**Light-up shutter glasses: product brief**

**Who and why**
- For party and festival goers who want to be seen in the dark.
- A slatted spectacle frame without lenses that glows red. It is a novelty, not eye protection.

**Volume**
- 100,000 sets a year.

**On the head**
- Glow reads as continuous red lines, from the front and from both sides.
- Looking straight ahead, at least half the view stays open.
- 45 g at most. Open, within 165 mm wide, 180 mm deep and 65 mm high.
- Fits adult heads up to 155 mm wide.
- Temples fold at least 70 degrees and stay where they are set.
- A hand spreading both temples with 5 N at each tip leaves no permanent set.

**Power and control**
- 6 hours of steady light from cells sold in any shop, changed without tools.
- Steady, slow flash, fast flash and off, worked by feel with one hand.
- No finger can touch a live conductor, even with something unplugged.

**Anything not worn on the head**
- Within 110 x 30 x 25 mm, including whatever holds it.
- Holds on a pocket edge or a belt 35 mm wide and 3.5 mm thick.
- Any link to the head reaches at least 900 mm.
- Survives a fall from 1.5 m.

**Environment**
- Indoor parties and dry evenings outdoors. Sweat on everything that touches the head.

**Maker**
- An injection moulder of small electrical novelties, with a hand bench for soldering and gluing.
- Moulded sections are normally 3.5 mm at most. The shop allows 4.5 mm over short lengths if first shots are checked for sink.

## Design

**What the brief fixes first**

Three demands pull against each other: long glowing lines, 6 hours of light and 45 g on the head. The mechanical case is a hand spreading the temples. With the tips about 155 mm behind the bridge, 5 N on each bends the middle of the frame with 5 x 155 = 775 N·mm. The bridge is also where a nose has to fit, so material is scarce there.

**A line of light, not a row of dots**

Covering the front and both temples takes about 1.6 m of light. LED strip at 60 a metre needs about 100 LEDs. Even at 5 mA each they draw 0.5 A, and 800 mAh cells last 1.6 hours. Side-glowing fibre fades along its length and leaks at each bend.

I choose electroluminescent wire, 2.5 mm across with a red jacket. It glows evenly and bends by hand, but needs a high alternating voltage. At 6 nF a metre, 1.62 m is about 10 nF.

Two strands start from one splice under the left temple. One zigzags over the slats. The other follows the left temple, brow, right temple and lower rim. Both are fed in parallel and end in sealed caps.

**Batteries off the head**

Two AAA cells weigh about 23 g. On a frame of about 36 g they would break the 45 g limit, so cells and inverter go in a pocket box on a 1 m lead.

The connector in that lead has no latch. With one, a snagged lead would pull on the glasses instead of parting, which can hurt the wearer. Friction holds it, and is specified to let go at 5 to 15 N. The live half is the socket on the box's side: its pins end 3 mm inside a mouth of 6 x 4 mm, too narrow for a finger.

AA cells are 14.5 mm across; two side by side with walls need 32 mm, over the 30 mm allowed. Two AAA cells fit a 26 mm box. Stacking the board on the cells would need 10.5 + 1.2 + 8 mm, plus 3 mm of walls and 4.6 mm of clip: 27 mm against 25. The board therefore sits beyond the cells, and the box is 100 mm long.

**Slats you can see past**

Each slat is 3.2 mm high, enough for the wire's groove with a land on each side. At 8 mm pitch the slots are 4.8 mm, so 60% is open at the tightest place. A 6 mm pitch would leave 47%. Five slats and the brow give six lit rows over each eye. One more row would take the 56.5 mm front to 64.5 mm, right up to the limit.

The wire sinks 0.5 mm into the slats and is glued there. On the temples it is glued along the edges against a small bead.

**The bridge carries the spread**

The front and temples are black polycarbonate, which yields near 60 MPa; ABS yields near 40. The front is 3.2 mm thick and curved at R127.

Beside the centre post, three bars with about 12 mm of total height carry the 775 N·mm. Under the grooves a 3.2 mm frame has 2.7 mm left: 775 / (12 x 2.7² / 6) = 53 MPa on average, before any corner raises it. A flat across the hollow back thickens the middle to 4.45 mm, and the average drops to about 25 MPa. I estimate 53 MPa in the corner at the post's foot, so this remains the critical place.

The plain temple is stressed most about 45 mm behind its hinge: 5 x 88 / (7 x 3.2² / 6) = 37 MPa. The left temple also carries the lead in a channel 1.2 mm deep. A flat thickens that blade to 4.3 mm where the channel enters.

**Folding with live wire across the hinge**

Connectors at the hinges would mean four sealed high-voltage joints. Instead the wire crosses each hinge in two free loops with 51 to 54 mm unglued, and bends there at R7 or more.

Each temple has a knuckle in a fork on the front. A 1.6 x 12 mm tapping screw draws the fork onto it, and that friction holds the setting. A gusset at 37 degrees joins the knuckle to the temple. At 45 degrees the root would be about 4.6 mm thick, over the shop's 4.5 mm; this way it is about 4.3 mm. Opening stops where the temple's end meets the front. At 85 degrees the tip lands on a stud behind the far side of the rim, plastic on plastic. The second temple rests on the first at about 80 degrees.

**Resting on the nose, not on the wire**

The outline wire runs through the nose arch. Two moulded pads stand 0.6 mm further in than the wire, with rounded edges and flanks that splay to the rear, so skin meets plastic. Solid, they would be about 5 mm across, over the shop's 4.5 mm. A slot 3 mm deep, hidden behind the wire, cores each pad; beyond the slot it is 4 mm across.

**The inverter**

A blocking oscillator drives a 1:45 transformer. Its 0.75 H secondary rings with the wire's 10 nF at 1 / (2π√(0.75 x 10⁻⁸)), about 1.8 kHz. I estimate 75 V RMS out for 125 mA at 3 V in. A mode chip steps through the four states, and is to stop the output when the lead is unplugged. The model has only the board, transformer and switch so far; the rest of the circuit, including what senses the unplugged lead, must be designed before release.

**A box that opens without tools**

The case is an ABS tray. The cover closes the board's half with two screws, whose pillars also clamp the board. The battery door slides: two lips hold its outer end down, and its tongue goes under the cover. A bump on a sprung finger clicks behind the end wall.

The button stands in a dish, 0.3 mm below the cover's face, so a fall on a flat floor does not strike it. The clip is 0.6 mm spring steel with a 4 mm throat.

**Making 100,000 sets**

- **Front:** moulded front to back, with side pins for the hinge holes. It needs drafted slots and a parting that follows the curve.
- **Temples:** moulded sideways, with one side pin each. The lead's channel and holes lie in the line of draw.
- **Case:** moulded, with one slide for the door's grooves.
- **Cover, door and button:** plain two-plate tools, so no undercuts.
- **Clip and cell contacts:** stamped from strip and nickel-plated. The contacts' raised straps are lanced in the same die.
- **Board:** etched in panels and machine-placed. Transformer, switch and wires are soldered by hand.

Bought parts are the EL wire, caps, splice materials, lead, cable grommet, two-pin connector without a latch, transformer, 6 x 6 mm switch, mode chip and other board components, cell springs, cells and screws.

**Order of assembly**

1. Fit the temples, drive the hinge screws and try the fold.
2. Solder both strands to the lead, seal the splice and test the light.
3. Glue the splice under the left temple. Lace the lead through its two holes before the plug housing goes on. Glue the wire in short stretches, leaving the hinge loops free. Cap the ends.
4. Solder springs and wires to the contacts and push these into the case.
5. Solder the transformer, switch and wires to the board, and press the button on the switch. Lay in the board and strain relief. Fit the cover and drive the screw that the clip will hide, then fit the clip with the other screw.
6. Insert the cells, slide the door shut, plug in and try every mode.

**Check against the brief**

- **Continuous red lines, front and sides:** met from the front and the right, though the lower rim's line ends 46 mm left of the middle; missed from the left, where the black splice breaks the lower line for 30 mm. The splice must leave the lit edge before release. A place for it on the temple's inner face has still to be worked out, clear of the head and the fold, with both strands turning off the edge without a dark gap; the model doesn't have this yet.
- **Half the view open:** met, 60% at the tightest slots.
- **45 g on the head:** met by estimate, about 36 g; weigh first samples.
- **Open size:** met, 148.5 x 161 x 56.5 mm.
- **155 mm head:** to be tested. Each temple moves out about 12 mm, for an estimated grip of 1.4 N. Worn for long, the bridge corner is close to what polycarbonate bears without creeping. That creep is still to be worked out; if it is too much, the corner needs a larger radius.
- **Fold:** angle met, 85 and 80 degrees. Holding friction and the wire's folding life are to be tested.
- **5 N spread:** to be tested. The estimated 53 MPa against 60 is a thin margin.
- **6 hours:** to be tested. The estimate, 800 / 125 = 6.4 hours, leaves little to spare. The light dims as the cells run down.
- **Cells changed without tools:** met.
- **Modes, one hand:** to be tested. There is one button, 1.6 N over 0.25 mm. The chip's program is still to be written and tested.
- **No live contact:** to be tested; it also relies on that program.
- **Box size:** met, 106.3 x 26 x 22.2 mm with cable grommet, clip and grip ribs.
- **Pocket edge or belt:** fit met, 4 mm throat over 39 mm of length; the hold is to be tested.
- **Reach:** met, a 1,000 mm lead with about 80 mm of it along the temple.
- **1.5 m fall:** to be tested.
- **Sweat:** to be tested on the strained polycarbonate, the wire's jacket, the hinge screws, the glue and the sealed wire ends.
- **Sections:** met, with the shop's allowance for short lengths, except at the hinge forks, where it isn't shown. The bridge, left blade, hinge knuckles' roots and nose pads are over 3.5 mm but within 4.5 mm. Check them for sink. The forks' lower arms are 4 mm wide and 5 mm high; measure where they join the front, and core them if they pass 4.5 mm there.
- **100,000 a year:** not shown. That is about 1,920 sets a week, so the handwork on a set must be timed and the bench staffed to suit.

I accept one more trade-off: the box is not sealed against water, as the brief asks for dry use only. The wire's tightest fixed bend is only about 2.3 mm in radius, which is hard on its fine contact wires. This stays open: the wire's maker must confirm that radius, or the turns must be widened. 
The pull that parts the connector is to be tested: too light and it drops out in a dance, too stiff and a snag can still hurt the wearer.

design.py (build123d, millimetres) builds the pieces and their assembly, and ends with product, the parts list, where each made piece names the folder of its shop programs. Its other words: bodies: what moves as one, the first standing still; joins: how the copies of a body hold; joints: a tree, each at 0 in the pose drawn; holds_by: the pair that keeps a setting, or hand, or load; lifted: off the floor for this move; flexible: thin and springy; stops: copies that meet at the end of a range; followers: pushed along until they touch; springs: their two ends; cables: drawn only; order: each copy with the way it comes from, and how far; show: about six seconds of the product at work; comes_out: pulls right out; beside: lies by the product; in_place: wound, tied or threaded where it sits; limbs: a latch, tab or flap that bends as part of its piece; yearly: how many are made in a year; spec: the ratings, loads, sizes and flows of such a product. Part 1 of 2:

FILE: design.py
"""Light-up shutter glasses: a slatted frame with red EL wire, and its battery and inverter box."""
from functools import cache
from math import ceil, cos, radians, sqrt, tan

from build123d import *


DRAFT = 1
SLOPE = tan(radians(DRAFT))
PLAY = 0.2
UP = (Align.CENTER, Align.CENTER, Align.MIN)
FORWARD, BACKWARD, UPWARD, DOWNWARD = [0, -1, 0], [0, 1, 0], [0, 0, 1], [0, 0, -1]

# Front: a shell about an upright axis. Outlines are the right half, as (x, z, corner radius).
FRONT_R, FRONT_T, FRONT_H, FRONT_DEPTH = 127, 3.2, 56.5, 28
BROW = [(40, FRONT_H, 120), (65, 53.5, 12), (71.5, 44, 12)]
RIM = [(71.5, 14.5, 14), (62, 5, 18), (38, 2.4, 120), (20, 2.4, 8)]
ARCH = (0, 38.5, 6)
SLAT_H, SLAT_DRAFT, SLAT_PITCH, POST_X = 3.2, 1.5, 8, 3
SLATS = [8.5 + k * SLAT_PITCH for k in range(4)] + [42.5]
EYE = [(POST_X, 50.5, 0.5), (42, 50.5, 100), (63, 48.5, 3), (66, 43, 3), (67, 17, 6), (62, SLATS[0], 0), (20.5, SLATS[0], 0), (7.5, SLATS[3], 0), (POST_X, SLATS[3], 0)]
EDGE_R = 0.5
NOSE_SWELL = 1.25  # a flat across the hollow back thickens the bridge, where the centre post meets the arch
# Nose pads: they stand 0.6 further into the arch than the wire; a rounded front edge and a land blend into a flank that splays to the rear
PAD_X, PAD_Z, PAD_LEAN, PAD_R, PAD_BLEND = 10.6, 18, 29, 0.9, 2
PAD = [(3, 0.2, 14, 5.4), (5.5, 0.2, 13.7, 5.1), (9.5, 0.8, 11, 2.2)]  # sections at the root, the land's end and the tip: y, outward shift, length, width
PAD_FRONT = 4  # the y of a pad's face behind the wire
CORE_W, CORE_L, CORE_DEPTH = 0.9, 11, 3  # a slot in that face cores the pad
SEAT_L, SEAT_W, SEAT_SHIFT, SEAT_DRAFT = 15, 4, 0.65, 3  # the wire's seat in front of a pad: there the arch's wall is drafted forward, and not rounded

# Temples: also shells. The outline is (y, z, corner radius), along the top, round the tip and back.
TEMPLE_R, TEMPLE_T, TEMPLE_X, TEMPLE_Y, TEMPLE_DEPTH = 360, 3.2, 71.8, 52, 24
TEMPLE_TOP = 45
TEMPLE = [(18, TEMPLE_TOP, 0), (32, TEMPLE_TOP, 40), (107, 36.5, 100), (158.5, 8, 2), (152, 1.7, 2), (106, 31.5, 80), (69, 34, 20), (55, 31, 20), (18, 31, 0)]

# Hinges: a fork behind two slats and a knuckle on the temple
HINGE_X, HINGE_Y, KNUCKLE_R, FORK_ROOT, FORK_DRAFT = 65, 24.5, 2, 2.3, 0.6
FORK_Z, KNUCKLE_Z, KNUCKLE_H, FORK_TOP = 31, 36, 5, 43.5
KNUCKLE_PLAY, KNUCKLE_LEAD = 0.1, 0.4  # the screw draws the fork shut over this play
HINGE_SCREW_D, HINGE_SCREW_L, HINGE_BORE, HINGE_PILOT = 1.6, 12, 1.8, 1.35
STOP_X, STOP_Y, STOP_Z, STOP_D = 64.6, 24.4, 9.4, 4  # a stud behind the rim stops each temple on its plastic, before wire meets wire
FOLD = 85  # the temple folded second rests on the first, at about 80 degrees

# EL wire. Runs on the front's face are (x, z, bend radius); turns round its edge are (x, z, depth).
WIRE_D, STATION = 2.5, 8  # a route has a station every 8 mm at most
WIRE_R = WIRE_D / 2
GROOVE_D, GROOVE_DEPTH, LIFT = 2.6, 0.5, 1.4  # on the front's face the wire is glued in a groove, and lifts out of it at the ends
EDGE_DEPTH = 1.85  # on an edge it is glued at this depth, just under the skin's side and against a bead on the other
TEMPLE_BEAD_H, TEMPLE_BEAD_T, RIM_BEAD_H, RIM_BEAD_T, RIM_BEAD_X, RIM_BEAD_Z = 0.7, 0.7, 0.3, 1, 22, 6
CAP_D, CAP_BORE, CAP_L, CAP_END, CAP_X = 3.7, 2.6, 5.5, 1, 65.5
SERPENTINE = [(13.5, SLATS[0], 3.9), (13.5, SLATS[1], 3.9), (70.5, SLATS[1], 5), (73.5, SLATS[2], 2.7),
              (6.2, SLATS[2], 3.9), (6.2, SLATS[3], 3.9), (73, SLATS[3], 4.4), (73, SLATS[4], 5.5)]
SLAT_END_X = -62
BROW_RUN = [(40, 54.8, 120), (58.5, 53, 0)]
RIM_START_X, RIM_END_X = 62.5, -46
RIM_TURN = [(-47.5, 2.1, 2.7), (-49.5, 2.6, 4.2), (-51.3, 3.9, 5), (-53, 5.2, 5.1), (-54.7, 6.5, 5.1)]  # the free end lies behind the rim
BEAD_Y, GLUE_FROM = 45, 37  # a temple's bead begins at this y, and its glue so far along each edge
SPLICE_FROM, SPLICE_L, SPLICE_D, SPLICE_DEPTH, SPLICE_RAMP = 45, 30, 4.2, 0.8, 8  # in a gap of the left temple's bead, under the skin's side
# Round each corner of the front and over the hinge, 51 to 54 mm of wire stay unglued, as (x, y, z); open or folded, they bend at R7 or more
UPPER_SLACK = [(67, 16.9, 50.8), (71.7, 23, 47.6), (72.3, 33.5, 46.4), (70.8, 44, 45.5)]
LOWER_SLACK = [(72.3, 26, 19.4), (69.8, 32.8, 27.4), (69, 43, 29.4)]
SLAT_CORNER, RIM_CORNER = (69.3, 19.5, 11.3), (69.2, 21.6, 10.9)

# Twin lead, 1 m long. From the splice it is glued in a round channel, as (y, z, radius), below the left temple's inner face.
HOOKUP_D, CHANNEL_D, CHANNEL_DEPTH = 1, 3, 1.2
CHANNEL = [(91, 30, 0), (98, 34.6, 8), (114, 29.3, 50), (158, 3.4, 0)]
SWELL, SWELL_Y = 1.1, 92  # a flat across that hollow face thickens the blade where the channel enters it, for a 5 N spread
LACE_Y, LACE_D = (140, 147), 2.4  # it is laced out and back through two holes, which take a pull off the splice
LEAD_ON_FLOOR = [(-78, 182, [-1, 0, 0]), (-99, 152, [-0.2, -1, 0]), (-125, 118, [-1, 0, 0])]  # (x, y, direction)
HANK = [(-166, 95, FORWARD), (-166, 10, FORWARD), (-154, -2, [1, 0, 0]), (-142, 10, BACKWARD), (-142, 95, BACKWARD), (-154, 107, [-1, 0, 0])]

# Battery and inverter box, long axis along y
BOX_W, BOX_L, BOX_R, WALL, ROOM_W = 26, 100, 2.5, 1.5, 22
RIM_Z, LID_T, LAP_T, LAP_L = 15, 2.2, 1, 2
BOX_H, COVER_Z = RIM_Z + LID_T, RIM_Z + PLAY / 2
SPLIT_Y, LIP_L, RAIL_W = 2, 6, 23.6
DOOR_W = ROOM_W - 2 * PLAY
FINGER_W, FINGER_L, SLIT, BUMP, BUMP_W, DOOR_LEAD = 10, 21, 1.2, 0.7, 6, 1
GRIPS, GRIP_PITCH, GRIP_L, GRIP_W, GRIP_H = 4, 3, 14, 1.4, 0.4
CELL_D, CELL_L, CELL_X, CELL_Z, CELL_ROOM = 10.3, 44.3, 5.4, 9.5, 10.7  # AAA (IEC LR03), 10.5 x 44.5 at most
CRADLES, CRADLE_H = (-42.5, -23, -3.5), 7.5
RIB_T, HOLDER_Z, HOLDER_LIP = 1.1, 5, 1.2
CONTACT_T, CONTACT_W, CONTACT_H, CONTACT_SLOT, CONTACT_BITE, CONTACT_R = 0.5, 9, 13.4, 0.6, 0.1, 1
BARB, BARB_FROM, BARB_TO = 0.2, 1.2, 2.4  # on both edges of a contact; they cut into the ends of its slot
BRIDGE_W, BRIDGE_H = CONTACT_W + 2 * CELL_X, 12
TAG_D, TAG_Z = 0.8, 13.8
PILOT_D, PILOT_Y = 1.5, 2.5  # the die's pilot hole in each contact
STRAP_L, STRAP_W, STRAP_H = 5.5, 1.8, 1  # lanced from a contact: it meets a cell's plus pip, or holds a spring by its tail
SPRING_D, SPRING_TIP, SPRING_WIRE, SPRING_TURNS, SPRING_L = 7.2, 3.5, 0.5, 3.5, 4  # its tip bears within the 4.3 mm minus contact of IEC LR03
BAY_START = -48.25
BAY_END = BAY_START + 2 * CONTACT_T + SPRING_L + CELL_L + STRAP_H
BOARD_W, BOARD_L, BOARD_T, BOARD_Y, BOARD_Z = 21, 43.5, 1.2, 26, 3.5
BOARD_TOP = BOARD_Z + BOARD_T
SCREW_D, SCREW_L, SCREW_BORE, SCREW_PILOT, SCREW_WELL, SCREW_SEAT = 2.2, 9.5, 2.5, 1.85, 4.8, 2
COVER_SCREW_Y, CLIP_SCREW_Y, PILLAR_D, PILOT_DEPTH = 8.5, 41, 4.6, 10
CLIP_W, CLIP_T, CLIP_R, CLIP_GAP, CLIP_ROOT = 14, 0.6, 2.4, 4, 6.5  # spring steel, for belts to 4 x 38
CLIP_STEP_Y, CLIP_STEP, CLIP_PINCH_Y, CLIP_RAMP, CLIP_FREE = 36, 60, -15, 35, 6  # bent 6 degrees further than it sits, it pinches with 4.5 N
SWITCH_Y, SWITCH_W, SWITCH_BODY_H, SWITCH_H, PLUNGER_D, STROKE = 16, 6, 3.6, 11, 3.5, 0.25  # 6 x 6 tactile switch
BUTTON_D, BUTTON_FLANGE, BUTTON_WALL, BUTTON_Z, BUTTON_GRIP = 6.4, 9, 1.2, 13.6, 0.08
DISH_D, DISH_DEPTH = 12, 0.8  # the button stands in it, 0.3 below the cover's face
BUTTON_SOCKET = BOARD_TOP + SWITCH_H - BUTTON_Z
COIL_Y, COIL_W, COIL_H = 31.5, 13.2, 8  # EPC13 transformer on its horizontal bobbin
CELL_PADS, LAMP_PADS = (8, 6.5), (8, 44.5)
RELIEF_Z, RELIEF_NECK, RELIEF_D, RELIEF_L = 12.1, 3.6, 5.6, 8
PLUG_W, PLUG_H, PLUG_L, PLUG_NOSE, PLUG_GRIP, PIN_PITCH = 8, 6, 14, 7, 0.08, 2.5  # two-pin connector, SM type without its latch
BOX_AT = Vector(-122, 5, CLIP_T + CLIP_GAP)
PLUG_AT = Vector(BOX_AT.X, 90, 0)

FRONT_AXIS = (0, FRONT_R)
TEMPLE_AXIS = (TEMPLE_X - TEMPLE_R, TEMPLE_Y)


def flipped(corners):
    return [(-u, v, r) for u, v, r in reversed(corners)]


def rounded(corners, close=False):
    """A line through (u, v, radius) corners."""
    radii = [c[2] for c in corners]
    with BuildLine() as line:
        FilletPolyline([c[:2] for c in corners], radius=radii if close else radii[1:-1], close=close)
    return line.wire()


def drum(axis, radius):
    """An upright cylinder, taller than the glasses."""
    return Solid.make_cylinder(radius, 3 * FRONT_H, Plane((*axis, -FRONT_H), x_dir=(0, 1, 0)))


def drafted(corners, plane, depth, angle, grow=0):
    """An outline, grown all round, pulled against its plane's normal; a positive angle narrows it."""
    outline = rounded(corners, close=True)
    with BuildPart() as prism:
        extrude(plane * Face(outline.offset_2d(grow, Kind.INTERSECTION) if grow else outline), depth, dir=-plane.z_dir)
        draft(prism.faces().sort_by(Axis(plane.origin, plane.z_dir))[1:-1], plane, -angle)
    return prism.part


def pad_section(y, shift, length, width):
    return Plane.XZ.offset(-y) * Pos(PAD_X, PAD_Z) * Rot(0, 0, PAD_LEAN) * Pos(shift, 0) * Face(rounded(
        [(u * width / 2, v * length / 2, 0.45 * width) for u, v in ((1, 1), (-1, 1), (-1, -1), (1, -1))], close=True))


def pad_room(deeper=0):
    """The room in front of a pad, back to where the rounding of its edge ends."""
    with BuildPart() as room:
        with BuildSketch(Plane.XZ.offset(-PAD_FRONT - EDGE_R)):
            with Locations(Pos(PAD_X, PAD_Z) * Rot(0, 0, PAD_LEAN) * Pos(SEAT_SHIFT + deeper, 0)):
                Rectangle(SEAT_W, SEAT_L, align=(Align.MAX, Align.CENTER))
        extrude(amount=2 * FRONT_T, taper=-SEAT_DRAFT)
    return room.part


@cache
def face_grooves():
    return [strand(route, GROOVE_D) for route in (slat_route(), brow_route())]


@cache
def make_front():
    outline = BROW + RIM + [ARCH] + flipped(BROW + RIM), Plane.XZ.offset(1), FRONT_DEPTH, DRAFT
    lean = FRONT_T * tan(radians(SLAT_DRAFT))
    skin_side = drum(FRONT_AXIS, FRONT_R - FRONT_T).split(Plane.XZ.offset(-FRONT_T - NOSE_SWELL), Keep.BOTTOM)
    with BuildPart() as slots:
        with BuildSketch(Plane.YZ):
            for low, high in zip(SLATS, SLATS[1:] + [FRONT_H]):
                z0, z1 = low + SLAT_H / 2, high - SLAT_H / 2
                Polygon((-FRONT_T, z0 + lean), (3 * FRONT_T, z0 - 3 * lean), (3 * FRONT_T, z1 + 3 * lean), (-FRONT_T, z1 - lean), align=None)
        revolve(axis=Axis((*FRONT_AXIS, 0), (0, 0, 1)), revolution_arc=45)
        add(drafted(EYE, Plane.XZ.offset(1), FRONT_DEPTH, -DRAFT), mode=Mode.INTERSECT)
        fillet(slots.edges().filter_by(GeomType.LINE, reverse=True).filter_by(lambda e: abs((e % 0.5).Y) > 0.95), EDGE_R)
        mirror(about=Plane.YZ)
    with BuildPart() as forks:
        with BuildSketch(Plane.XY.offset(FORK_Z)):
            with Locations((HINGE_X, HINGE_Y)):
                Circle(KNUCKLE_R)
                Polygon((KNUCKLE_R, 0), (-KNUCKLE_R, 0), (-FORK_ROOT, -5 * KNUCKLE_R), (FORK_ROOT, -5 * KNUCKLE_R), align=None)
        extrude(amount=FORK_TOP - FORK_Z)
        gap = Plane.XZ.offset(KNUCKLE_R - HINGE_Y) * Pos(HINGE_X, KNUCKLE_Z + KNUCKLE_H / 2) * Face.make_rect(FRONT_DEPTH, KNUCKLE_H)
        for way in (1, -1):  # the gap opens to the rear; the screw draws it shut on the knuckle
            extrude(gap, way * FRONT_DEPTH / 2, taper=way * FORK_DRAFT, mode=Mode.SUBTRACT)
        with Locations((HINGE_X, HINGE_Y, KNUCKLE_Z + KNUCKLE_H / 2)):
            Cylinder(HINGE_BORE / 2, FRONT_H, align=UP, mode=Mode.SUBTRACT)
            Cylinder(HINGE_PILOT / 2, FRONT_H, mode=Mode.SUBTRACT)
        mirror(about=Plane.YZ)
    with BuildPart() as stops:
        with Locations(Plane.XZ.offset(-STOP_Y) * Pos(STOP_X, STOP_Z)):
            Cone(STOP_D / 2, STOP_D / 2 + 0.1, FRONT_T + 2, align=UP)
        fillet(stops.edges().filter_by(GeomType.CIRCLE).sort_by(Axis.Y)[-1], 2 * EDGE_R)
        add(drafted(*outline), mode=Mode.INTERSECT)
        mirror(about=Plane.YZ)
    with BuildPart() as pads:
        loft([pad_section(*section) for section in PAD], ruled=True)
        fillet(pads.edges().filter_by_position(Axis.Y, PAD[1][0] - 0.01, PAD[1][0] + 0.01), PAD_BLEND)
        fillet(pads.edges().group_by(Axis.Y)[-1], PAD_R)
        add(pad_room().split(Plane.XZ.offset(-PAD_FRONT)), mode=Mode.SUBTRACT)
        fillet(pads.edges().filter_by_position(Axis.Y, PAD_FRONT - 0.01, PAD_FRONT + 0.01).sort_by(SortBy.LENGTH)[:-1], EDGE_R)
        with BuildSketch(Plane.XZ.offset(-PAD_FRONT - CORE_DEPTH)):
            with Locations(Pos(PAD_X, PAD_Z) * Rot(0, 0, PAD_LEAN)):
                Rectangle(CORE_W, CORE_L)
        extrude(amount=CORE_DEPTH + EDGE_R, taper=-SEAT_DRAFT, mode=Mode.SUBTRACT)
        mirror(about=Plane.YZ)
    with BuildPart() as seats:  # they fill the arch's rounding along the pads
        add(pad_room(2 * EDGE_R))
        add(skin_side, mode=Mode.SUBTRACT)
        mirror(about=Plane.YZ)
    with BuildPart() as beads:  # under the lower rim, in front of its wire
        block(RIM_BEAD_X + FRONT_H / 2, 0, 0, FRONT_H, FRONT_DEPTH, RIM_BEAD_Z)
        add(drafted(*outline, RIM_BEAD_H), mode=Mode.INTERSECT)
        add(drum(FRONT_AXIS, FRONT_R - RIM_BEAD_T), mode=Mode.SUBTRACT)
        mirror(about=Plane.YZ)
    with BuildPart() as front:
        add(drafted(*outline))
        add(skin_side, mode=Mode.SUBTRACT)
        fillet(front.edges(Select.NEW).filter_by(Axis.Z, reverse=True), EDGE_R)  # the side toward the skin
        add(stops)
        add(slots, mode=Mode.SUBTRACT)
        add(seats)
        add([pad_room(), pad_room().mirror(Plane.YZ)], mode=Mode.SUBTRACT)
        add([forks.part, pads.part, beads.part])
        add(drum(FRONT_AXIS, FRONT_R), mode=Mode.INTERSECT)
        add(face_grooves(), mode=Mode.SUBTRACT)
    return front.part


def temple_prism(grow=0):
    return drafted(TEMPLE, Plane.YZ.offset(TEMPLE_X + 1), TEMPLE_DEPTH, DRAFT, grow)


def blade(skin_side):
    """A temple, as it would lie on the right; skin_side is all that lies beyond its inner face."""
    with BuildPart() as bead:
        block(TEMPLE_X, BEAD_Y, -1, 2 * TEMPLE_DEPTH, FRONT_R, FRONT_H)
        add(temple_prism(TEMPLE_BEAD_H), mode=Mode.INTERSECT)
        add(drum(TEMPLE_AXIS, TEMPLE_R - TEMPLE_BEAD_T), mode=Mode.SUBTRACT)
    with BuildPart() as knuckle:
        with BuildSketch(Plane.XY.offset(KNUCKLE_Z)):
            with Locations((HINGE_X, HINGE_Y)):
                Circle(KNUCKLE_R)
                Polygon((0, -KNUCKLE_R), (2 * KNUCKLE_R, -KNUCKLE_R), (2 * KNUCKLE_R, 2.5 * KNUCKLE_R), (0, KNUCKLE_R), align=None)  # neck and gusset
        extrude(amount=KNUCKLE_H - KNUCKLE_PLAY)
        chamfer(knuckle.edges().filter_by(Axis.Z, reverse=True), KNUCKLE_LEAD)
        with Locations((HINGE_X, HINGE_Y, KNUCKLE_Z)):
            Cylinder(HINGE_BORE / 2, KNUCKLE_H, align=UP, mode=Mode.SUBTRACT)
    with BuildPart() as temple:
        add(temple_prism())
        add(skin_side, mode=Mode.SUBTRACT)
        fillet(temple.edges(Select.NEW).filter_by(Axis.Z, reverse=True).filter_by(lambda e: e.center().Y > HINGE_Y), EDGE_R)
        add([bead.part, knuckle.part])
        add(drum(TEMPLE_AXIS, TEMPLE_R), mode=Mode.INTERSECT)
        add(drum(FRONT_AXIS, FRONT_R - FRONT_T), mode=Mode.INTERSECT)  # the end butts against the front
    return temple.part


@cache
def make_right_temple():
    return blade(drum(TEMPLE_AXIS, TEMPLE_R - TEMPLE_T))


def lace_holes():
    """(y, z) of the holes, on the channel's last straight."""
    (y0, z0, _), (y1, z1, _) = CHANNEL[-2:]
    return [(y, z0 + (z1 - z0) * (y - y0) / (y1 - y0)) for y in LACE_Y]


def lead_way():
    """The room for the lead, as it would lie in the right temple."""
    points, ways = zip(*channel_route(CHANNEL_DEPTH - CHANNEL_D / 2))
    with BuildPart() as way:
        with BuildLine():
            Spline(points, tangents=ways)
        with BuildSketch(Plane(points[0], x_dir=ways[0].cross(Vector(UPWARD)), z_dir=ways[0])):
            Circle(CHANNEL_D / 2)
        sweep()
        with BuildSketch(Plane.YZ):
            with Locations(lace_holes()):
                Circle(LACE_D / 2)
        extrude(amount=TEMPLE_X)
    return way.part


def make_left_temple():
    with BuildPart() as gap:  # in the lower bead, for the splice
        block(TEMPLE_X, BEAD_Y - 1, 0, 2 * TEMPLE_DEPTH, CHANNEL[1][0] - BEAD_Y, CHANNEL[1][1])
        add(temple_prism(), mode=Mode.SUBTRACT)
    crown = on_temple(SWELL_Y, 0, TEMPLE_T + SWELL)
    skin_side = drum(TEMPLE_AXIS, TEMPLE_R - TEMPLE_T).split(Plane(crown, z_dir=Vector(TEMPLE_AXIS) - crown))
    return (blade(skin_side) - gap.part - lead_way()).mirror(Plane.YZ)


def on_front(x, z, depth):
    return Vector(x, FRONT_R - sqrt((FRONT_R - depth) ** 2 - x ** 2), z)


def on_temple(y, z, depth, side=1):
    return Vector(side * (TEMPLE_AXIS[0] + sqrt((TEMPLE_R - depth) ** 2 - (y - TEMPLE_Y) ** 2)), y, z)


def trace(line, place):
    """A route of (point, direction) stations along a line, which place(point, its left) carries onto the frame."""
    edges = [e for e in line.order_edges() if e.length > 0.5]
    spots = [(e, k / ceil(e.length / STATION)) for e in edges for k in range(ceil(e.length / STATION))] + [(edges[-1], 1)]
    route = []
    for edge, t in spots:
        point, way = edge @ t, edge % t
        here, ahead = (place(p, way.rotate(Axis.Z, 90)) for p in (point, point + way * 0.01))
        route.append((here, (ahead - here).normalized()))
    return route


def turned(route, turn):
    """A route, led on round the front's edge."""
    points = [route[-1][0], *(on_front(*p) for p in turn)]
    return route + [(p, (after - before).normalized()) for before, p, after in zip(points, points[1:], points[2:] + points[-1:])]


def backward(route):
    return [(point, -way) for point, way in reversed(route)]


@cache
def slat_route():
    def place(p, _):
        capped, free = (p.Y < SLATS[0] + 1 and end for end in (p.X > CAP_X - 2 * CAP_L, p.X < SLAT_END_X + 1))  # both ends rise out of the groove
        return on_front(p.X, p.Y, -CAP_D / 2 if capped else -LIFT if free else GROOVE_DEPTH - WIRE_R)
    return trace(rounded([(CAP_X, SLATS[0], 0), *SERPENTINE, *flipped(SERPENTINE), (SLAT_END_X, SLATS[0], 0)]), place)

@cache
def brow_route():
    return trace(rounded(flipped(BROW_RUN) + BROW_RUN), lambda p, _: on_front(p.X, p.Y, -LIFT if abs(p.X) > BROW_RUN[-1][0] - 1 else GROOVE_DEPTH - WIRE_R))


@cache
def rim_route():
    def place(p, out):
        p += out * (WIRE_R - SLOPE * (on_front(p.X, p.Y, EDGE_DEPTH).Y + 1))
        return on_front(p.X, p.Y, EDGE_DEPTH)
    route = trace(rounded(BROW[-1:] + RIM + [ARCH] + flipped(BROW[-1:] + RIM)), place)
    return turned([(p, way) for p, way in route if RIM_END_X < p.X < RIM_START_X], RIM_TURN)


@cache
def temple_route(side, start=GLUE_FROM, end=GLUE_FROM, d=WIRE_D, depth=EDGE_DEPTH):
    """Along the top edge, round the tip and back along the lower edge; start and end count from the outline's two ends."""
    def place(p, out):
        p += out * (d / 2 - SLOPE * (TEMPLE_X + 1 - on_temple(p.X, p.Y, depth).X))
        return on_temple(p.X, p.Y, depth, side)
    line = rounded(TEMPLE)
    return trace(line.trim(start / line.length, 1 - end / line.length), place)

def channel_route(sunk, rise=0, side=1):
    """Along the lead's channel, sunk below the inner face and its swell."""
    def place(p, _):
        swell = max(SWELL - (p.X - SWELL_Y) ** 2 / (2 * TEMPLE_R), 0)
        return on_temple(p.X, p.Y + rise, TEMPLE_T + swell - sunk, side)
    return trace(rounded(CHANNEL), place)


def left_temple_runs():
    """The left temple's route before, in and after the splice; each wire's jacket reaches one station into it."""
    splice = temple_route(-1, rounded(TEMPLE).length - SPLICE_FROM - SPLICE_L, SPLICE_FROM, SPLICE_D, SPLICE_DEPTH)
    return temple_route(-1, end=SPLICE_FROM + SPLICE_L + SPLICE_RAMP) + splice[:2], splice, splice[-2:] + temple_route(-1)[-1:]


def strand(route, d=WIRE_D):
    """A round wire along a route, with two tangent arcs from each station to the next."""
    arcs = []
    for (p, t), (q, u) in zip(route, route[1:]):
        span, along = (q - p).length ** 2, (q - p).dot(t + u)
        reach = span / (along + sqrt(along ** 2 + 2 * (1 - t.dot(u)) * span))
        middle = (p + q + (t - u) * reach) / 2
        arcs += [Edge.make_tangent_arc(p, t, middle), Edge.make_tangent_arc(q, -u, middle)]
    with BuildPart() as wire:
        with BuildSketch(Plane(route[0][0], z_dir=route[0][1])):
            Circle(d / 2)
        sweep(path=Wire(arcs))
    return wire.part


# Two strands start in the splice. Each is one length of wire; it is drawn as a run on each piece
# that carries it, and its free loops over the hinges are among the cables
def make_slat_wire():
    return strand(slat_route())


def make_feed_wire():
    return strand(left_temple_runs()[2])


def make_left_temple_wire():
    return strand(left_temple_runs()[0])


def make_brow_wire():
    return strand(brow_route())


def make_right_temple_wire():
    return strand(temple_route(1))


def make_rim_wire():
    return strand(rim_route())


def make_splice():
    # One lead core goes to both wire cores, under an inner sleeve, and the other to foil bands on their contact wires.
    # The outer sleeve's adhesive seals it on both jackets and on the lead; only that sleeve is drawn
    route = left_temple_runs()[1]
    return strand(route, SPLICE_D) - [strand(end, CAP_BORE) for end in (route[:2], route[-2:])]


def make_end_cap():
    with BuildPart() as cap:
        with Locations((0, 0, -CAP_END)):
            Cylinder(CAP_D / 2, CAP_L, align=UP)
        fillet(cap.edges().sort_by(Axis.Z)[0], CAP_END)
        Cylinder(CAP_BORE / 2, CAP_L, align=UP, mode=Mode.SUBTRACT)
    return cap.part


def box_outline(inset=0):
    with BuildSketch() as outline:
        RectangleRounded(BOX_W - 2 * inset, BOX_L - 2 * inset, BOX_R - inset)
    return outline.sketch


def block(x, y, z, width, length, height, mode=Mode.ADD, taper=0):
    """A block about x, from y and z on; a positive taper narrows it upward."""
    extrude(Pos(x, y + length / 2, z) * Face.make_rect(width, length), height, taper=taper, mode=mode)


@cache
def make_case():
    with BuildPart() as fittings:
        for y in CRADLES:
            block(0, y - RIB_T / 2, 0, BOX_W, RIB_T, CRADLE_H, taper=0.5)
        with Locations([(x, CRADLES[0], CELL_Z + (CELL_ROOM - CELL_D) / 2) for x in (CELL_X, -CELL_X)]):
            Cylinder(CELL_ROOM / 2, 2 * (CRADLES[-1] - CRADLES[0] + RIB_T), rotation=(90, 0, 0), mode=Mode.SUBTRACT)
        block(0, BAY_END, 0, BOX_W, WALL, RIM_Z, taper=0.5)  # partition
        holder = CONTACT_SLOT + RIB_T
        block(0, BAY_START - 1, 0, BOX_W, holder + 1, HOLDER_Z, taper=0.5)
        block(0, BAY_END - holder, 0, BOX_W, holder + 1, HOLDER_Z, taper=0.5)
        for x in (CELL_X, -CELL_X):  # wire notches
            block(x, BAY_END - 1, TAG_Z - 1, 2, WALL + 2, RIM_Z, Mode.SUBTRACT, -3)
        with Locations((0, COVER_SCREW_Y)):
            Cone(SCREW_WELL / 2 + WALL, SCREW_WELL / 2 + WALL - 0.1, BOARD_Z, align=UP)
        with Locations((0, CLIP_SCREW_Y)):
            Cone(SCREW_BORE / 2 + WALL, SCREW_BORE / 2 + WALL - 0.1, BOARD_Z, align=UP)
        extrude(Plane.XY.offset(WALL / 2) * box_outline(WALL / 2), BOX_H, mode=Mode.INTERSECT)
    with BuildPart() as case:
        for height in (-RIM_Z, LID_T):
            extrude(Plane.XY.offset(RIM_Z) * box_outline(), height, taper=DRAFT)
        fillet(case.edges().group_by(Axis.Z)[0], 1)
        with BuildSketch(Plane.XY.offset(BOX_H)):
            RectangleRounded(ROOM_W, BOX_L - 2 * WALL, BOX_R - WALL)
        extrude(amount=WALL - BOX_H, taper=DRAFT, mode=Mode.SUBTRACT)
        fillet(case.edges().filter_by_position(Axis.Z, WALL - 0.01, WALL + 0.01), EDGE_R)
        add(fittings)
        for x, y, way, w in ((0, BAY_START, 1, BRIDGE_W), (CELL_X, BAY_END, -1, CONTACT_W), (-CELL_X, BAY_END, -1, CONTACT_W)):  # slots for the contacts
            block(x, min(y, y + way * CONTACT_SLOT), WALL, w - CONTACT_BITE, CONTACT_SLOT, HOLDER_Z, Mode.SUBTRACT, -0.6)
            block(x, min(y, y + way * 2 * holder), WALL, w - 2 * HOLDER_LIP, 2 * holder, HOLDER_Z, Mode.SUBTRACT, -DRAFT)
        block(0, SPLIT_Y - PLAY, RIM_Z, 2 * BOX_W, BOX_L, BOX_H, Mode.SUBTRACT, -3)  # seat of the cover
        block(0, -BOX_L, RIM_Z, DOOR_W + 2 * PLAY, BOX_L, BOX_H, Mode.SUBTRACT, -3)  # way of the door
        block(0, LIP_L - BOX_L / 2, RIM_Z, RAIL_W + 2 * PLAY, BOX_L / 2, BOX_H, Mode.SUBTRACT, -DRAFT)  # ledges that carry its rails
        block(0, -BOX_L, RIM_Z, RAIL_W + 2 * PLAY, BOX_L, LAP_T + PLAY, Mode.SUBTRACT)  # grooves under the lips that hold them down
        block(0, BOX_L / 2 - 2 * WALL, RELIEF_Z - RELIEF_NECK / 2, RELIEF_NECK, 4 * WALL, BOX_H, Mode.SUBTRACT, -3)  # notch for the strain relief
        block(0, CLIP_SCREW_Y - CLIP_ROOT - PLAY, 0, CLIP_W + 2 * PLAY, 2 * (CLIP_ROOT + PLAY), CLIP_T, Mode.SUBTRACT, DRAFT)  # recess that keys the clip
        with Locations((0, COVER_SCREW_Y)):
            Cone(SCREW_WELL / 2 + 0.1, SCREW_WELL / 2, SCREW_SEAT, align=UP, mode=Mode.SUBTRACT)
        with Locations((0, COVER_SCREW_Y), (0, CLIP_SCREW_Y)):
            Cylinder(SCREW_BORE / 2, BOARD_Z, align=UP, mode=Mode.SUBTRACT)
    return case.part


@cache
def make_cover():
    with BuildPart() as cover:
        extrude(Plane.XY.offset(COVER_Z) * box_outline(), BOX_H - COVER_Z, taper=DRAFT)
        fillet(cover.edges().group_by(Axis.Z)[-1], 0.8)
        block(0, SPLIT_Y - BOX_L, RIM_Z, 2 * BOX_W, BOX_L, BOX_H, Mode.SUBTRACT)
        block(0, SPLIT_Y - LAP_L, RIM_Z, DOOR_W + 2 * PLAY, 2 * LAP_L, LAP_T + PLAY, Mode.SUBTRACT)  # rebate for the door's tongue
        with BuildSketch(Plane.XY.offset(COVER_Z)):  # a lip that laps the seam, inside the walls
            RectangleRounded(DOOR_W, BOX_L - 2 * (WALL + PLAY), BOX_R - WALL)
            Rectangle(DOOR_W - 2 * RIB_T, BOX_L - 2 * (WALL + PLAY + RIB_T), mode=Mode.SUBTRACT)
            Rectangle(RELIEF_D + 4 * PLAY, BOX_L, mode=Mode.SUBTRACT)
            split(bisect_by=Plane.XZ.offset(-BAY_END - 2 * WALL), keep=Keep.BOTTOM)
        extrude(amount=-WALL, taper=DRAFT)
        block(0, BOX_L / 2 - WALL, COVER_Z, RELIEF_NECK + PLAY, WALL - PLAY, RELIEF_Z + RELIEF_NECK / 2 - COVER_Z, taper=DRAFT)  # a tongue shuts the notch on the strain relief
        with Locations((0, COVER_SCREW_Y, BOARD_TOP), (0, CLIP_SCREW_Y, BOARD_TOP)):
            Cone(PILLAR_D / 2, PILLAR_D / 2 + SLOPE * (COVER_Z - BOARD_TOP), COVER_Z - BOARD_TOP, align=UP)
            Cone(SCREW_PILOT / 2, SCREW_PILOT / 2 - 0.1, PILOT_DEPTH, align=UP, mode=Mode.SUBTRACT)
        with Locations((0, SWITCH_Y, RIM_Z)):
            Cylinder(BUTTON_D / 2 + 0.3, BOX_H, align=UP, mode=Mode.SUBTRACT)
        with Locations((0, SWITCH_Y, BOX_H - DISH_DEPTH)):
            Cone(BUTTON_D / 2, DISH_D / 2, DISH_DEPTH, align=UP, mode=Mode.SUBTRACT)
    return cover.part


@cache
def make_door():
    end = -BOX_L / 2
    with BuildPart() as door:
        for width, nose, height in ((RAIL_W, SPLIT_Y - PLAY, LAP_T), (DOOR_W, SPLIT_Y + LAP_L, LAP_T), (DOOR_W, SPLIT_Y - PLAY, LID_T)):  # rails, tongue, panel
            with BuildSketch(Plane.XY.offset(RIM_Z)) as plan:
                with Locations((0, (nose + end) / 2)):
                    Rectangle(width, nose - end)
                chamfer(plan.vertices().group_by(Axis.Y)[-1], DOOR_LEAD)  # lead-ins
            extrude(amount=height, taper=DRAFT)
            if width == RAIL_W:
                chamfer(door.edges().group_by(Axis.Z)[-1].filter_by_position(Axis.Y, nose - DOOR_LEAD, nose), LAP_T / 2)
        extrude(box_outline(), BOX_H, mode=Mode.INTERSECT)
        with BuildSketch(Plane.XY.offset(RIM_Z)):  # slits beside the springy finger
            with Locations((0, end)), GridLocations(FINGER_W + SLIT, 0, 2, 1):
                SlotOverall(2 * FINGER_L, SLIT, rotation=90)
        extrude(amount=LID_T, mode=Mode.SUBTRACT)
        with BuildSketch(Plane.YZ):  # detent, behind the end wall
            with Locations((end + WALL + 0.1, RIM_Z)):
                Polygon((0, 0), (0.9, -BUMP), (1.2, -BUMP), (2.4, 0), align=None)
        extrude(amount=BUMP_W / 2, both=True)
        for k in range(1, GRIPS + 1):  # thumb grip
            block(0, end + FINGER_L + k * GRIP_PITCH, BOX_H, GRIP_L, GRIP_W, GRIP_H, taper=20)
    return door.part


def clip_line():
    """The middle of the clip's strip as (y, z, radius): root, step, arm, pinch and flared tip."""
    radius, drop, arm = CLIP_R + CLIP_T / 2, CLIP_GAP + CLIP_T, -CLIP_GAP - CLIP_T / 2
    pinch = radius / cos(radians(CLIP_RAMP)) - radius - CLIP_T / 2
    ramp = (pinch - arm) / tan(radians(CLIP_RAMP))
    return [(CLIP_SCREW_Y + CLIP_ROOT, CLIP_T / 2, 0), (CLIP_STEP_Y, CLIP_T / 2, radius), (CLIP_STEP_Y - drop / tan(radians(CLIP_STEP)), arm, radius),
            (CLIP_PINCH_Y + ramp, arm, radius), (CLIP_PINCH_Y, pinch, radius), (CLIP_PINCH_Y - ramp, arm, 0)]


@cache
def make_clip():
    line = Plane.YZ * rounded(clip_line())
    with BuildPart() as clip:
        with BuildSketch(Plane(line @ 0, x_dir=(1, 0, 0), z_dir=line % 0)):
            Rectangle(CLIP_W, CLIP_T)
        sweep(path=line)
        corners = clip.edges().filter_by(lambda e: abs(e.length - CLIP_T) < 0.01).sort_by(Axis.Y)
        fillet(corners[:2] + corners[-2:], CLIP_R)
        with Locations((0, CLIP_SCREW_Y)):
            Cylinder(SCREW_BORE / 2, BOX_H, mode=Mode.SUBTRACT)
    return clip.part


@cache
def make_button():
    with BuildPart() as button:
        Cone(BUTTON_D / 2, BUTTON_D / 2 - 0.1, BUTTON_SOCKET + BUTTON_WALL, align=UP)
        fillet(button.edges().sort_by(Axis.Z)[-1], 0.8)
        Cylinder(BUTTON_FLANGE / 2, BUTTON_WALL, align=UP)
        Cylinder((PLUNGER_D - BUTTON_GRIP) / 2, BUTTON_SOCKET, align=UP, mode=Mode.SUBTRACT)
        chamfer(button.edges().filter_by(GeomType.CIRCLE).group_by(Axis.Z)[0].sort_by(SortBy.RADIUS)[0], 0.3)
    return button.part


def contact_outline(width, height):
    right = [(width / 2, 0, CONTACT_R), (width / 2, BARB_FROM, 0), (width / 2 + BARB, BARB_TO, 0), (width / 2, BARB_TO + BARB, 0), (width / 2, height, CONTACT_R)]
    return right + flipped(right)


def contact(width, height, straps, tag=False):
    top = [(-STRAP_L / 2, CONTACT_T), (STRAP_H - STRAP_L / 2, CONTACT_T + STRAP_H), (STRAP_L / 2 - STRAP_H, CONTACT_T + STRAP_H), (STRAP_L / 2, CONTACT_T)]
    with BuildPart() as plate:
        with BuildSketch():
            make_face(rounded(contact_outline(width, height), close=True).edges())
            with Locations([(x, CELL_Z - WALL) for x in straps]):
                Rectangle(STRAP_W, STRAP_L, mode=Mode.SUBTRACT)
            for y, across in [(PILOT_Y, PILOT_D)] + tag * [(TAG_Z - WALL, TAG_D)]:
                with Locations((0, y)):
                    Circle(across / 2, mode=Mode.SUBTRACT)
        extrude(amount=CONTACT_T)
        with BuildSketch(*[Plane.YZ.offset(x) for x in straps]):
            with Locations((CELL_Z - WALL, 0)):
                Polygon(*[(y, z - CONTACT_T) for y, z in top], *reversed(top), align=None)
        extrude(amount=STRAP_W / 2, both=True)
    return plate.part


def make_terminal():
    return contact(CONTACT_W, CONTACT_H, [0], tag=True)


def make_bridge():
    return contact(BRIDGE_W, BRIDGE_H, [CELL_X, -CELL_X])


def make_cell_spring():
    """Conical, as fitted: a tail across its base, half a flat turn, the working turns, and a flat turn at the tip."""
    base, tip, low = (SPRING_D - SPRING_WIRE) / 2, (SPRING_TIP - SPRING_WIRE) / 2, SPRING_WIRE / 2

    def coil(turn):
        share = min(max((turn - 0.75) / SPRING_TURNS, 0), 1)
        return Vector(base + (tip - base) * share, 0, low + (SPRING_L - SPRING_WIRE) * share).rotate(Axis.Z, 360 * turn)
    turns = [k / 4 + 0.125 for k in range(int(4 * SPRING_TURNS) + 6)]
    return strand([(Vector(-STRAP_W, 0, low), Vector(1, 0, 0))] + [(coil(t), (coil(t + 0.01) - coil(t)).normalized()) for t in turns], SPRING_WIRE)


def make_board():
    with BuildPart() as board:
        with BuildSketch():
            with Locations((0, BOARD_Y)):
                Rectangle(BOARD_W, BOARD_L)
            with Locations((0, COVER_SCREW_Y), (0, CLIP_SCREW_Y)):
                Circle(SCREW_BORE / 2, mode=Mode.SUBTRACT)
        extrude(amount=BOARD_T)
    return board.part


def make_cell():
    with BuildPart() as cell:
        Cylinder(CELL_D / 2, CELL_L - 1.2, align=UP)
        chamfer(cell.edges().filter_by(GeomType.CIRCLE), 0.4)
        Cylinder(1.85, CELL_L, align=UP)
    return cell.part


def make_screw(d, length):
    """Pan-head tapping screw with a cross recess."""
    with BuildPart() as screw:
        Cylinder(0.95 * d, 0.83 * d, align=UP)
        fillet(screw.edges().sort_by(Axis.Z)[-1], 0.35 * d)
        with Locations((0, 0, 0.83 * d)), PolarLocations(0, 2, angular_range=180):
            Box(d, 0.22 * d, d, mode=Mode.SUBTRACT)
        with BuildSketch(Plane.XZ):
            Polygon((0, 0), (0, -length), (0.1 * d, -length), (d / 2, 0.8 * d - length), (d / 2, 0), align=None)
        revolve(axis=Axis.Z)
    return screw.part


# The legs of the switch and of the transformer, and the connector's contacts, are left out
def make_switch():
    with BuildPart() as switch:
        Box(SWITCH_W, SWITCH_W, SWITCH_BODY_H, align=UP)
        with Locations((0, 0, SWITCH_BODY_H / 2 - STROKE)):
            Cylinder(PLUNGER_D / 2 + 0.05, SWITCH_BODY_H, align=UP, mode=Mode.SUBTRACT)
    return switch.part


def make_switch_plunger():
    with BuildPart() as plunger:
        with Locations((0, 0, SWITCH_BODY_H / 2)):
            Cylinder(PLUNGER_D / 2, SWITCH_H - SWITCH_BODY_H / 2, align=UP)
    return plunger.part


def make_transformer():
    with BuildPart() as coil:
        Box(COIL_W, COIL_W, COIL_H - 2, align=UP)  # bobbin foot and core
        Box(COIL_W - 3, COIL_W / 2, COIL_H, align=UP)  # windings
    return coil.part


def make_strain_relief():
    neck, flange = WALL + PLAY, 1.2
    with BuildPart() as relief:
        with BuildSketch():
            Polygon((0, -flange), (RELIEF_D / 2, -flange), (RELIEF_D / 2, 0), (RELIEF_NECK / 2, 0), (RELIEF_NECK / 2, neck), (RELIEF_D / 2, neck),
                    (RELIEF_D / 2, neck + flange), (RELIEF_NECK / 2 - 0.3, RELIEF_L), (0, RELIEF_L), align=None)
        revolve(axis=Axis.Y)
        Cylinder(HOOKUP_D, 3 * RELIEF_L, rotation=(90, 0, 0), mode=Mode.SUBTRACT)
    return relief.part


def make_socket():
    with BuildPart() as socket:
        block(0, -PLUG_L, 0, PLUG_W, PLUG_L, PLUG_H)
        block(0, -PLUG_NOSE, 1, PLUG_W - 2, PLUG_NOSE, PLUG_H - 2, Mode.SUBTRACT)
    return socket.part


def make_plug():
    with BuildPart() as plug:
        block(0, 0, 0, PLUG_W, PLUG_L - PLUG_NOSE, PLUG_H)
        block(0, -PLUG_NOSE, 1, PLUG_W - 2, PLUG_NOSE, PLUG_H - 2)
        block(0, -PLUG_NOSE, 1, PLUG_W - 2 + PLUG_GRIP, 2, PLUG_H - 2)  # only friction holds it, so a snagged lead parts
    return plug.part


def cap_place(route):
    """Where a cap sits on the start of a route."""
    point, way = route[0]
    return Plane(point, z_dir=way).location

if __name__ == "__main__":
    box, over = Pos(BOX_AT), Rot(180, 0, 0)
    back, forth = Rot(-90, 0, 0), Rot(90, 0, 0)
    hinge_screw, screw, cell = make_screw(HINGE_SCREW_D, HINGE_SCREW_L), make_screw(SCREW_D, SCREW_L), make_cell()
    cap, terminal, spring = make_end_cap(), make_terminal(), make_cell_spring()
    assembly = Compound(children=[
        Location() * make_front(),  # Front-1
        Location() * make_right_temple(),  # Right temple-1
        Location() * make_left_temple(),  # Left temple-1
        *[Pos(side * HINGE_X, HINGE_Y, FORK_TOP) * hinge_screw for side in (1, -1)],  # Hinge screw
        Location() * make_slat_wire(),  # Slat wire-1
        Location() * make_feed_wire(),  # Feed wire-1
        Location() * make_left_temple_wire(),  # Left temple wire-1
        Location() * make_brow_wire(),  # Brow wire-1
        Location() * make_right_temple_wire(),  # Right temple wire-1
        Location() * make_rim_wire(),  # Rim wire-1
        Location() * make_splice(),  # Splice-1
        cap_place(slat_route()) * cap,  # End cap-1
        cap_place(backward(rim_route())) * cap,  # End cap-2
        box * make_case(),  # Case-1
        box * make_cover(),  # Cover-1
        box * make_door(),  # Battery door-1
        box * make_clip(),  # Pocket clip-1
        box * Pos(0, COVER_SCREW_Y, SCREW_SEAT) * over * screw,  # Box screw-1
        box * Pos(0, CLIP_SCREW_Y, 0) * over * screw,  # Box screw-2
        box * Pos(0, 0, BOARD_Z) * make_board(),  # Board-1
        box * Pos(0, COIL_Y, BOARD_TOP) * make_transformer(),  # Transformer-1
        box * Pos(0, SWITCH_Y, BOARD_TOP) * make_switch(),  # Switch-1
        box * Pos(0, SWITCH_Y, BOARD_TOP) * make_switch_plunger(),  # Switch plunger-1
        box * Pos(0, SWITCH_Y, BUTTON_Z) * make_button(),  # Button-1
        *[box * Pos(x, BAY_END, WALL) * forth * terminal for x in (CELL_X, -CELL_X)],  # Terminal
        box * Pos(0, BAY_START, WALL) * Rot(0, 0, 180) * forth * make_bridge(),  # Bridge-1
        box * Pos(CELL_X, BAY_START + CONTACT_T, CELL_Z) * back * spring,  # Cell spring-1
        box * Pos(-CELL_X, BAY_END - CONTACT_T, CELL_Z) * forth * spring,  # Cell spring-2
        box * Pos(CELL_X, BAY_START + CONTACT_T + SPRING_L, CELL_Z) * back * cell,  # Cell-1
        box * Pos(-CELL_X, BAY_END - CONTACT_T - SPRING_L, CELL_Z) * forth * cell,  # Cell-2
        box * Pos(0, BOX_L / 2 - WALL - PLAY, RELIEF_Z) * make_strain_relief(),  # Strain relief-1
        Pos(PLUG_AT) * make_socket(),  # Socket-1
        Pos(PLUG_AT) * make_plug(),  # Plug-1
    ])


def box_point(x, y, z):
    return list(BOX_AT + (x, y, z))


def hinge_loop(on_the_front, slack, on_the_temple, side):
    """Free EL wire from the end of a run on the front, through its slack, to the start of a run on a temple."""
    temple = "right temple" if side > 0 else "left temple"
    points = [on_the_front[-1][0], *(Vector(side * x, y, z) for x, y, z in slack), on_the_temple[0][0]]
    return {"d": WIRE_D, "finish": RED, "through": [
        ["front", *on_the_front[-1]],
        *[["front" if p.Y < HINGE_Y + KNUCKLE_R else temple, p, ((after - p).normalized() + (p - before).normalized()).normalized()]
          for before, p, after in zip(points, points[1:], points[2:])],
        [temple, *on_the_temple[0]]]}

def lead_core(side):
    """One core of the twin lead: from the splice, along its channel, through both holes and a hank of spare length, to its pin in the plug."""
    rise = side * HOOKUP_D / 2
    run = channel_route(HOOKUP_D / 2, rise, -1)
    run[0] = run[0][0] - (SWELL, 0, 0), (run[0][1] + (1, 0, 0)).normalized()  # it climbs out of the splice onto the swell
    (y0, z0), (y1, z1) = lace_holes()
    lacing = [(on_temple(y, z + rise, depth, -1), way) for y, z, depth, way in (
        (y0, z0, WIRE_R, [-1, 0, 0]), ((y0 + y1) / 2, (z0 + z1) / 2, -HOOKUP_D / 2, run[-1][1]), (y1, z1, WIRE_R, [1, 0, 0]),
        (*CHANNEL[-1][:2], TEMPLE_T + HOOKUP_D / 2, run[-1][1]))]
    through = [["left temple", p, way] for p, way in [(p, way) for p, way in run if p.Y < y0 - LACE_D] + lacing]
    for layer, stretch in enumerate([LEAD_ON_FLOOR + HANK, HANK, HANK[:-1]]):
        through += [["front", [x, y, (2 * layer + 1) * HOOKUP_D + rise], way] for x, y, way in stretch]
    through += [["front", PLUG_AT + (-10, 20, PLUG_H / 2 + rise), [1, 0, 0]],
                ["front", PLUG_AT + (side * PIN_PITCH / 2, PLUG_L - PLUG_NOSE, PLUG_H / 2), FORWARD]]
    return {"d": HOOKUP_D, "finish": BLACK, "through": through}


def cell_wire(side, finish):
    """Through a terminal's hole and the partition's notch, to its pad on the board."""
    return {"d": HOOKUP_D, "finish": finish, "through": [
        ["front", box_point(side * CELL_X, BAY_END - CONTACT_T / 2, TAG_Z), BACKWARD],
        ["front", box_point(side * CELL_PADS[0], CELL_PADS[1], BOARD_TOP), DOWNWARD]]}


def output_core(side):
    """One core of the twin output lead: from its pad, through the strain relief, to its pin in the socket."""
    return {"d": HOOKUP_D, "finish": BLACK, "through": [
        ["front", box_point(side * LAMP_PADS[0], LAMP_PADS[1], BOARD_TOP), UPWARD],
        *[["front", box_point(side * HOOKUP_D / 2, BOX_L / 2 + y, RELIEF_Z), BACKWARD] for y in (-2 * WALL, RELIEF_L)],
        ["front", PLUG_AT + (side * PIN_PITCH / 2, -PLUG_L, PLUG_H / 2), BACKWARD]]}


RED, BLACK = "#ff2a08 plastic", "black plastic"
EL_WIRE = {"bought": "EL wire lamp 2.5 mm, red, 100 V 2 kHz", "material": "PVC", "finish": RED}
SWITCH = {"bought": "tactile switch 6 x 6 x 11, 1.6 N, 12 V 50 mA", "finish": BLACK}
CONNECTOR = {"bought": "connector pair without latch, SM type, 2 pins at 2.5 mm, 250 V, parts at 5 to 15 N, live pins 3 mm inside the socket's mouth", "material": "PA6", "finish": BLACK}

product = {
    "name": "Light-up shutter glasses",
    "yearly": 100000,
    "pieces": {
        "Front": {"folder": "front", "material": "PC", "finish": BLACK},
        "Right temple": {"folder": "right_temple", "material": "PC", "finish": BLACK},
        "Left temple": {"folder": "left_temple", "material": "PC", "finish": BLACK},
        "Case": {"folder": "case", "material": "ABS", "finish": BLACK},
        "Cover": {"folder": "cover", "material": "ABS", "finish": BLACK},
        "Battery door": {"folder": "door", "material": "ABS", "finish": BLACK},
        "Pocket clip": {"folder": "clip", "material": "spring steel", "finish": "nickel", "flexible": True},
        "Button": {"folder": "button", "material": "ABS", "finish": BLACK},
        "Terminal": {"folder": "terminal", "material": "steel DC01", "finish": "nickel"},
        "Bridge": {"folder": "bridge", "material": "steel DC01", "finish": "nickel"},
        "Board": {"folder": "board", "material": "FR4", "finish": "green plastic"},
        "Slat wire": EL_WIRE, "Feed wire": EL_WIRE, "Left temple wire": EL_WIRE,
        "Brow wire": EL_WIRE, "Right temple wire": EL_WIRE, "Rim wire": EL_WIRE,
        "Splice": {"bought": "adhesive-lined heat-shrink sleeve 4.8 x 30 mm over copper foil and soldered joints", "material": "PVC", "finish": BLACK},
        "End cap": {"bought": "end cap for 2.5 mm wire", "material": "PVC", "finish": "#b01408 plastic"},
        "Hinge screw": {"bought": "TAPPING 1.6x12"},
        "Box screw": {"bought": "TAPPING 2.2x9.5"},
        "Cell": {"bought": "CELL AAA"},
        "Cell spring": {"bought": "conical battery spring for AAA, 7.2 to 3.5 x 0.5, free length 7.5, 1.4 N/mm", "material": "spring steel", "finish": "nickel"},
        "Transformer": {"bought": "inverter transformer EPC13 horizontal, 3 V to 120 V RMS, 1:45, secondary 0.75 H, with 1:1 feedback winding, 500 V insulation", "finish": "yellow plastic", "grams": 2.5},
        "Switch": SWITCH, "Switch plunger": SWITCH,
        "Strain relief": {"bought": "strain relief grommet for 2 mm lead", "material": "PVC", "finish": BLACK},  # comes moulded on the output lead
        "Socket": CONNECTOR, "Plug": CONNECTOR,
    },
    "bodies": {
        "front": ["Front-1"],  # the box and the connector count with it, though only the lead ties them to the glasses
        "right temple": ["Right temple-1", "Right temple wire-1"],
        "left temple": ["Left temple-1", "Left temple wire-1", "Feed wire-1", "Splice-1"],
        "door": ["Battery door-1"],
        "button": ["Button-1", "Switch plunger-1"],
    },
    "joins": [
        *[[wire, "Front-1", "glue"] for wire in ("Slat wire-1", "Brow wire-1", "Rim wire-1")],
        *[[wire, "Left temple-1", "glue"] for wire in ("Left temple wire-1", "Feed wire-1", "Splice-1")],
        ["Right temple wire-1", "Right temple-1", "glue"],
        ["Splice-1", "Feed wire-1", "glue"], ["Splice-1", "Left temple wire-1", "glue"], ["End cap-1", "Slat wire-1", "glue"], ["End cap-2", "Rim wire-1", "glue"],
        *[[contact, "Case-1", "press"] for contact in ("Terminal-1", "Terminal-2", "Bridge-1")],  # their barbs hold them
        ["Cell spring-1", "Bridge-1", "solder"], ["Cell spring-2", "Terminal-2", "solder"], ["Button-1", "Switch plunger-1", "press"], ["Plug-1", "Socket-1", "press"],
        ["Transformer-1", "Board-1", "solder"], ["Switch-1", "Board-1", "solder"],
    ],
    "joints": [
        {"name": "right fold", "type": "hinge", "on": "front", "moves": "right temple", "at": [HINGE_X, HINGE_Y, KNUCKLE_Z], "axis": UPWARD,
         "range": [0, FOLD], "holds_by": ["Right temple-1", "Front-1"], "lifted": True},
        {"name": "left fold", "type": "hinge", "on": "front", "moves": "left temple", "at": [-HINGE_X, HINGE_Y, KNUCKLE_Z], "axis": DOWNWARD,
         "range": [0, FOLD], "holds_by": ["Left temple-1", "Front-1"], "lifted": True},
        {"name": "press", "type": "slide", "on": "front", "moves": "button", "at": box_point(0, SWITCH_Y, BOX_H), "axis": DOWNWARD, "range": [0, STROKE]},
        {"name": "door", "type": "slide", "on": "front", "moves": "door", "at": box_point(0, 0, RIM_Z), "axis": FORWARD,
         "range": [0, BOX_L / 2 + 5], "comes_out": True, "holds_by": ["Battery door-1", "Case-1"]},
    ],
    "limbs": [{"name": "detent", "of": "Battery door-1", "at": box_point(0, FINGER_L - BOX_L / 2, RIM_Z + LID_T / 2), "axis": [-1, 0, 0], "range": [0, 2.4],
               "box": [[-(FINGER_W + SLIT) / 2, -BOX_L / 2 - 1, RIM_Z - 1], [(FINGER_W + SLIT) / 2, FINGER_L - BOX_L / 2, BOX_H + 1]]}],
    "followers": [{"joint": "detent", "between": ["detent", "Case-1"], "toward": -1}],
    "stops": [
        {"joint": "right fold", "at": 0, "between": ["Right temple-1", "Front-1"]},
        {"joint": "left fold", "at": 0, "between": ["Left temple-1", "Front-1"]},
        {"joint": "right fold", "at": FOLD, "between": ["Right temple-1", "Front-1"]},
        {"joint": "left fold", "at": FOLD, "between": ["Left temple-1", "Front-1"]},
        {"joint": "press", "at": STROKE, "between": ["Switch plunger-1", "Switch-1"]},
        {"joint": "door", "at": 0, "between": ["Battery door-1", "Cover-1"]},
    ],
    "springs": [{"copy": copy, "from": ["front", box_point(x, y, CELL_Z)], "to": ["front", box_point(x, y + way * SPRING_L, CELL_Z)]}
                for copy, x, y, way in (("Cell spring-1", CELL_X, BAY_START + CONTACT_T, 1), ("Cell spring-2", -CELL_X, BAY_END - CONTACT_T, -1))],
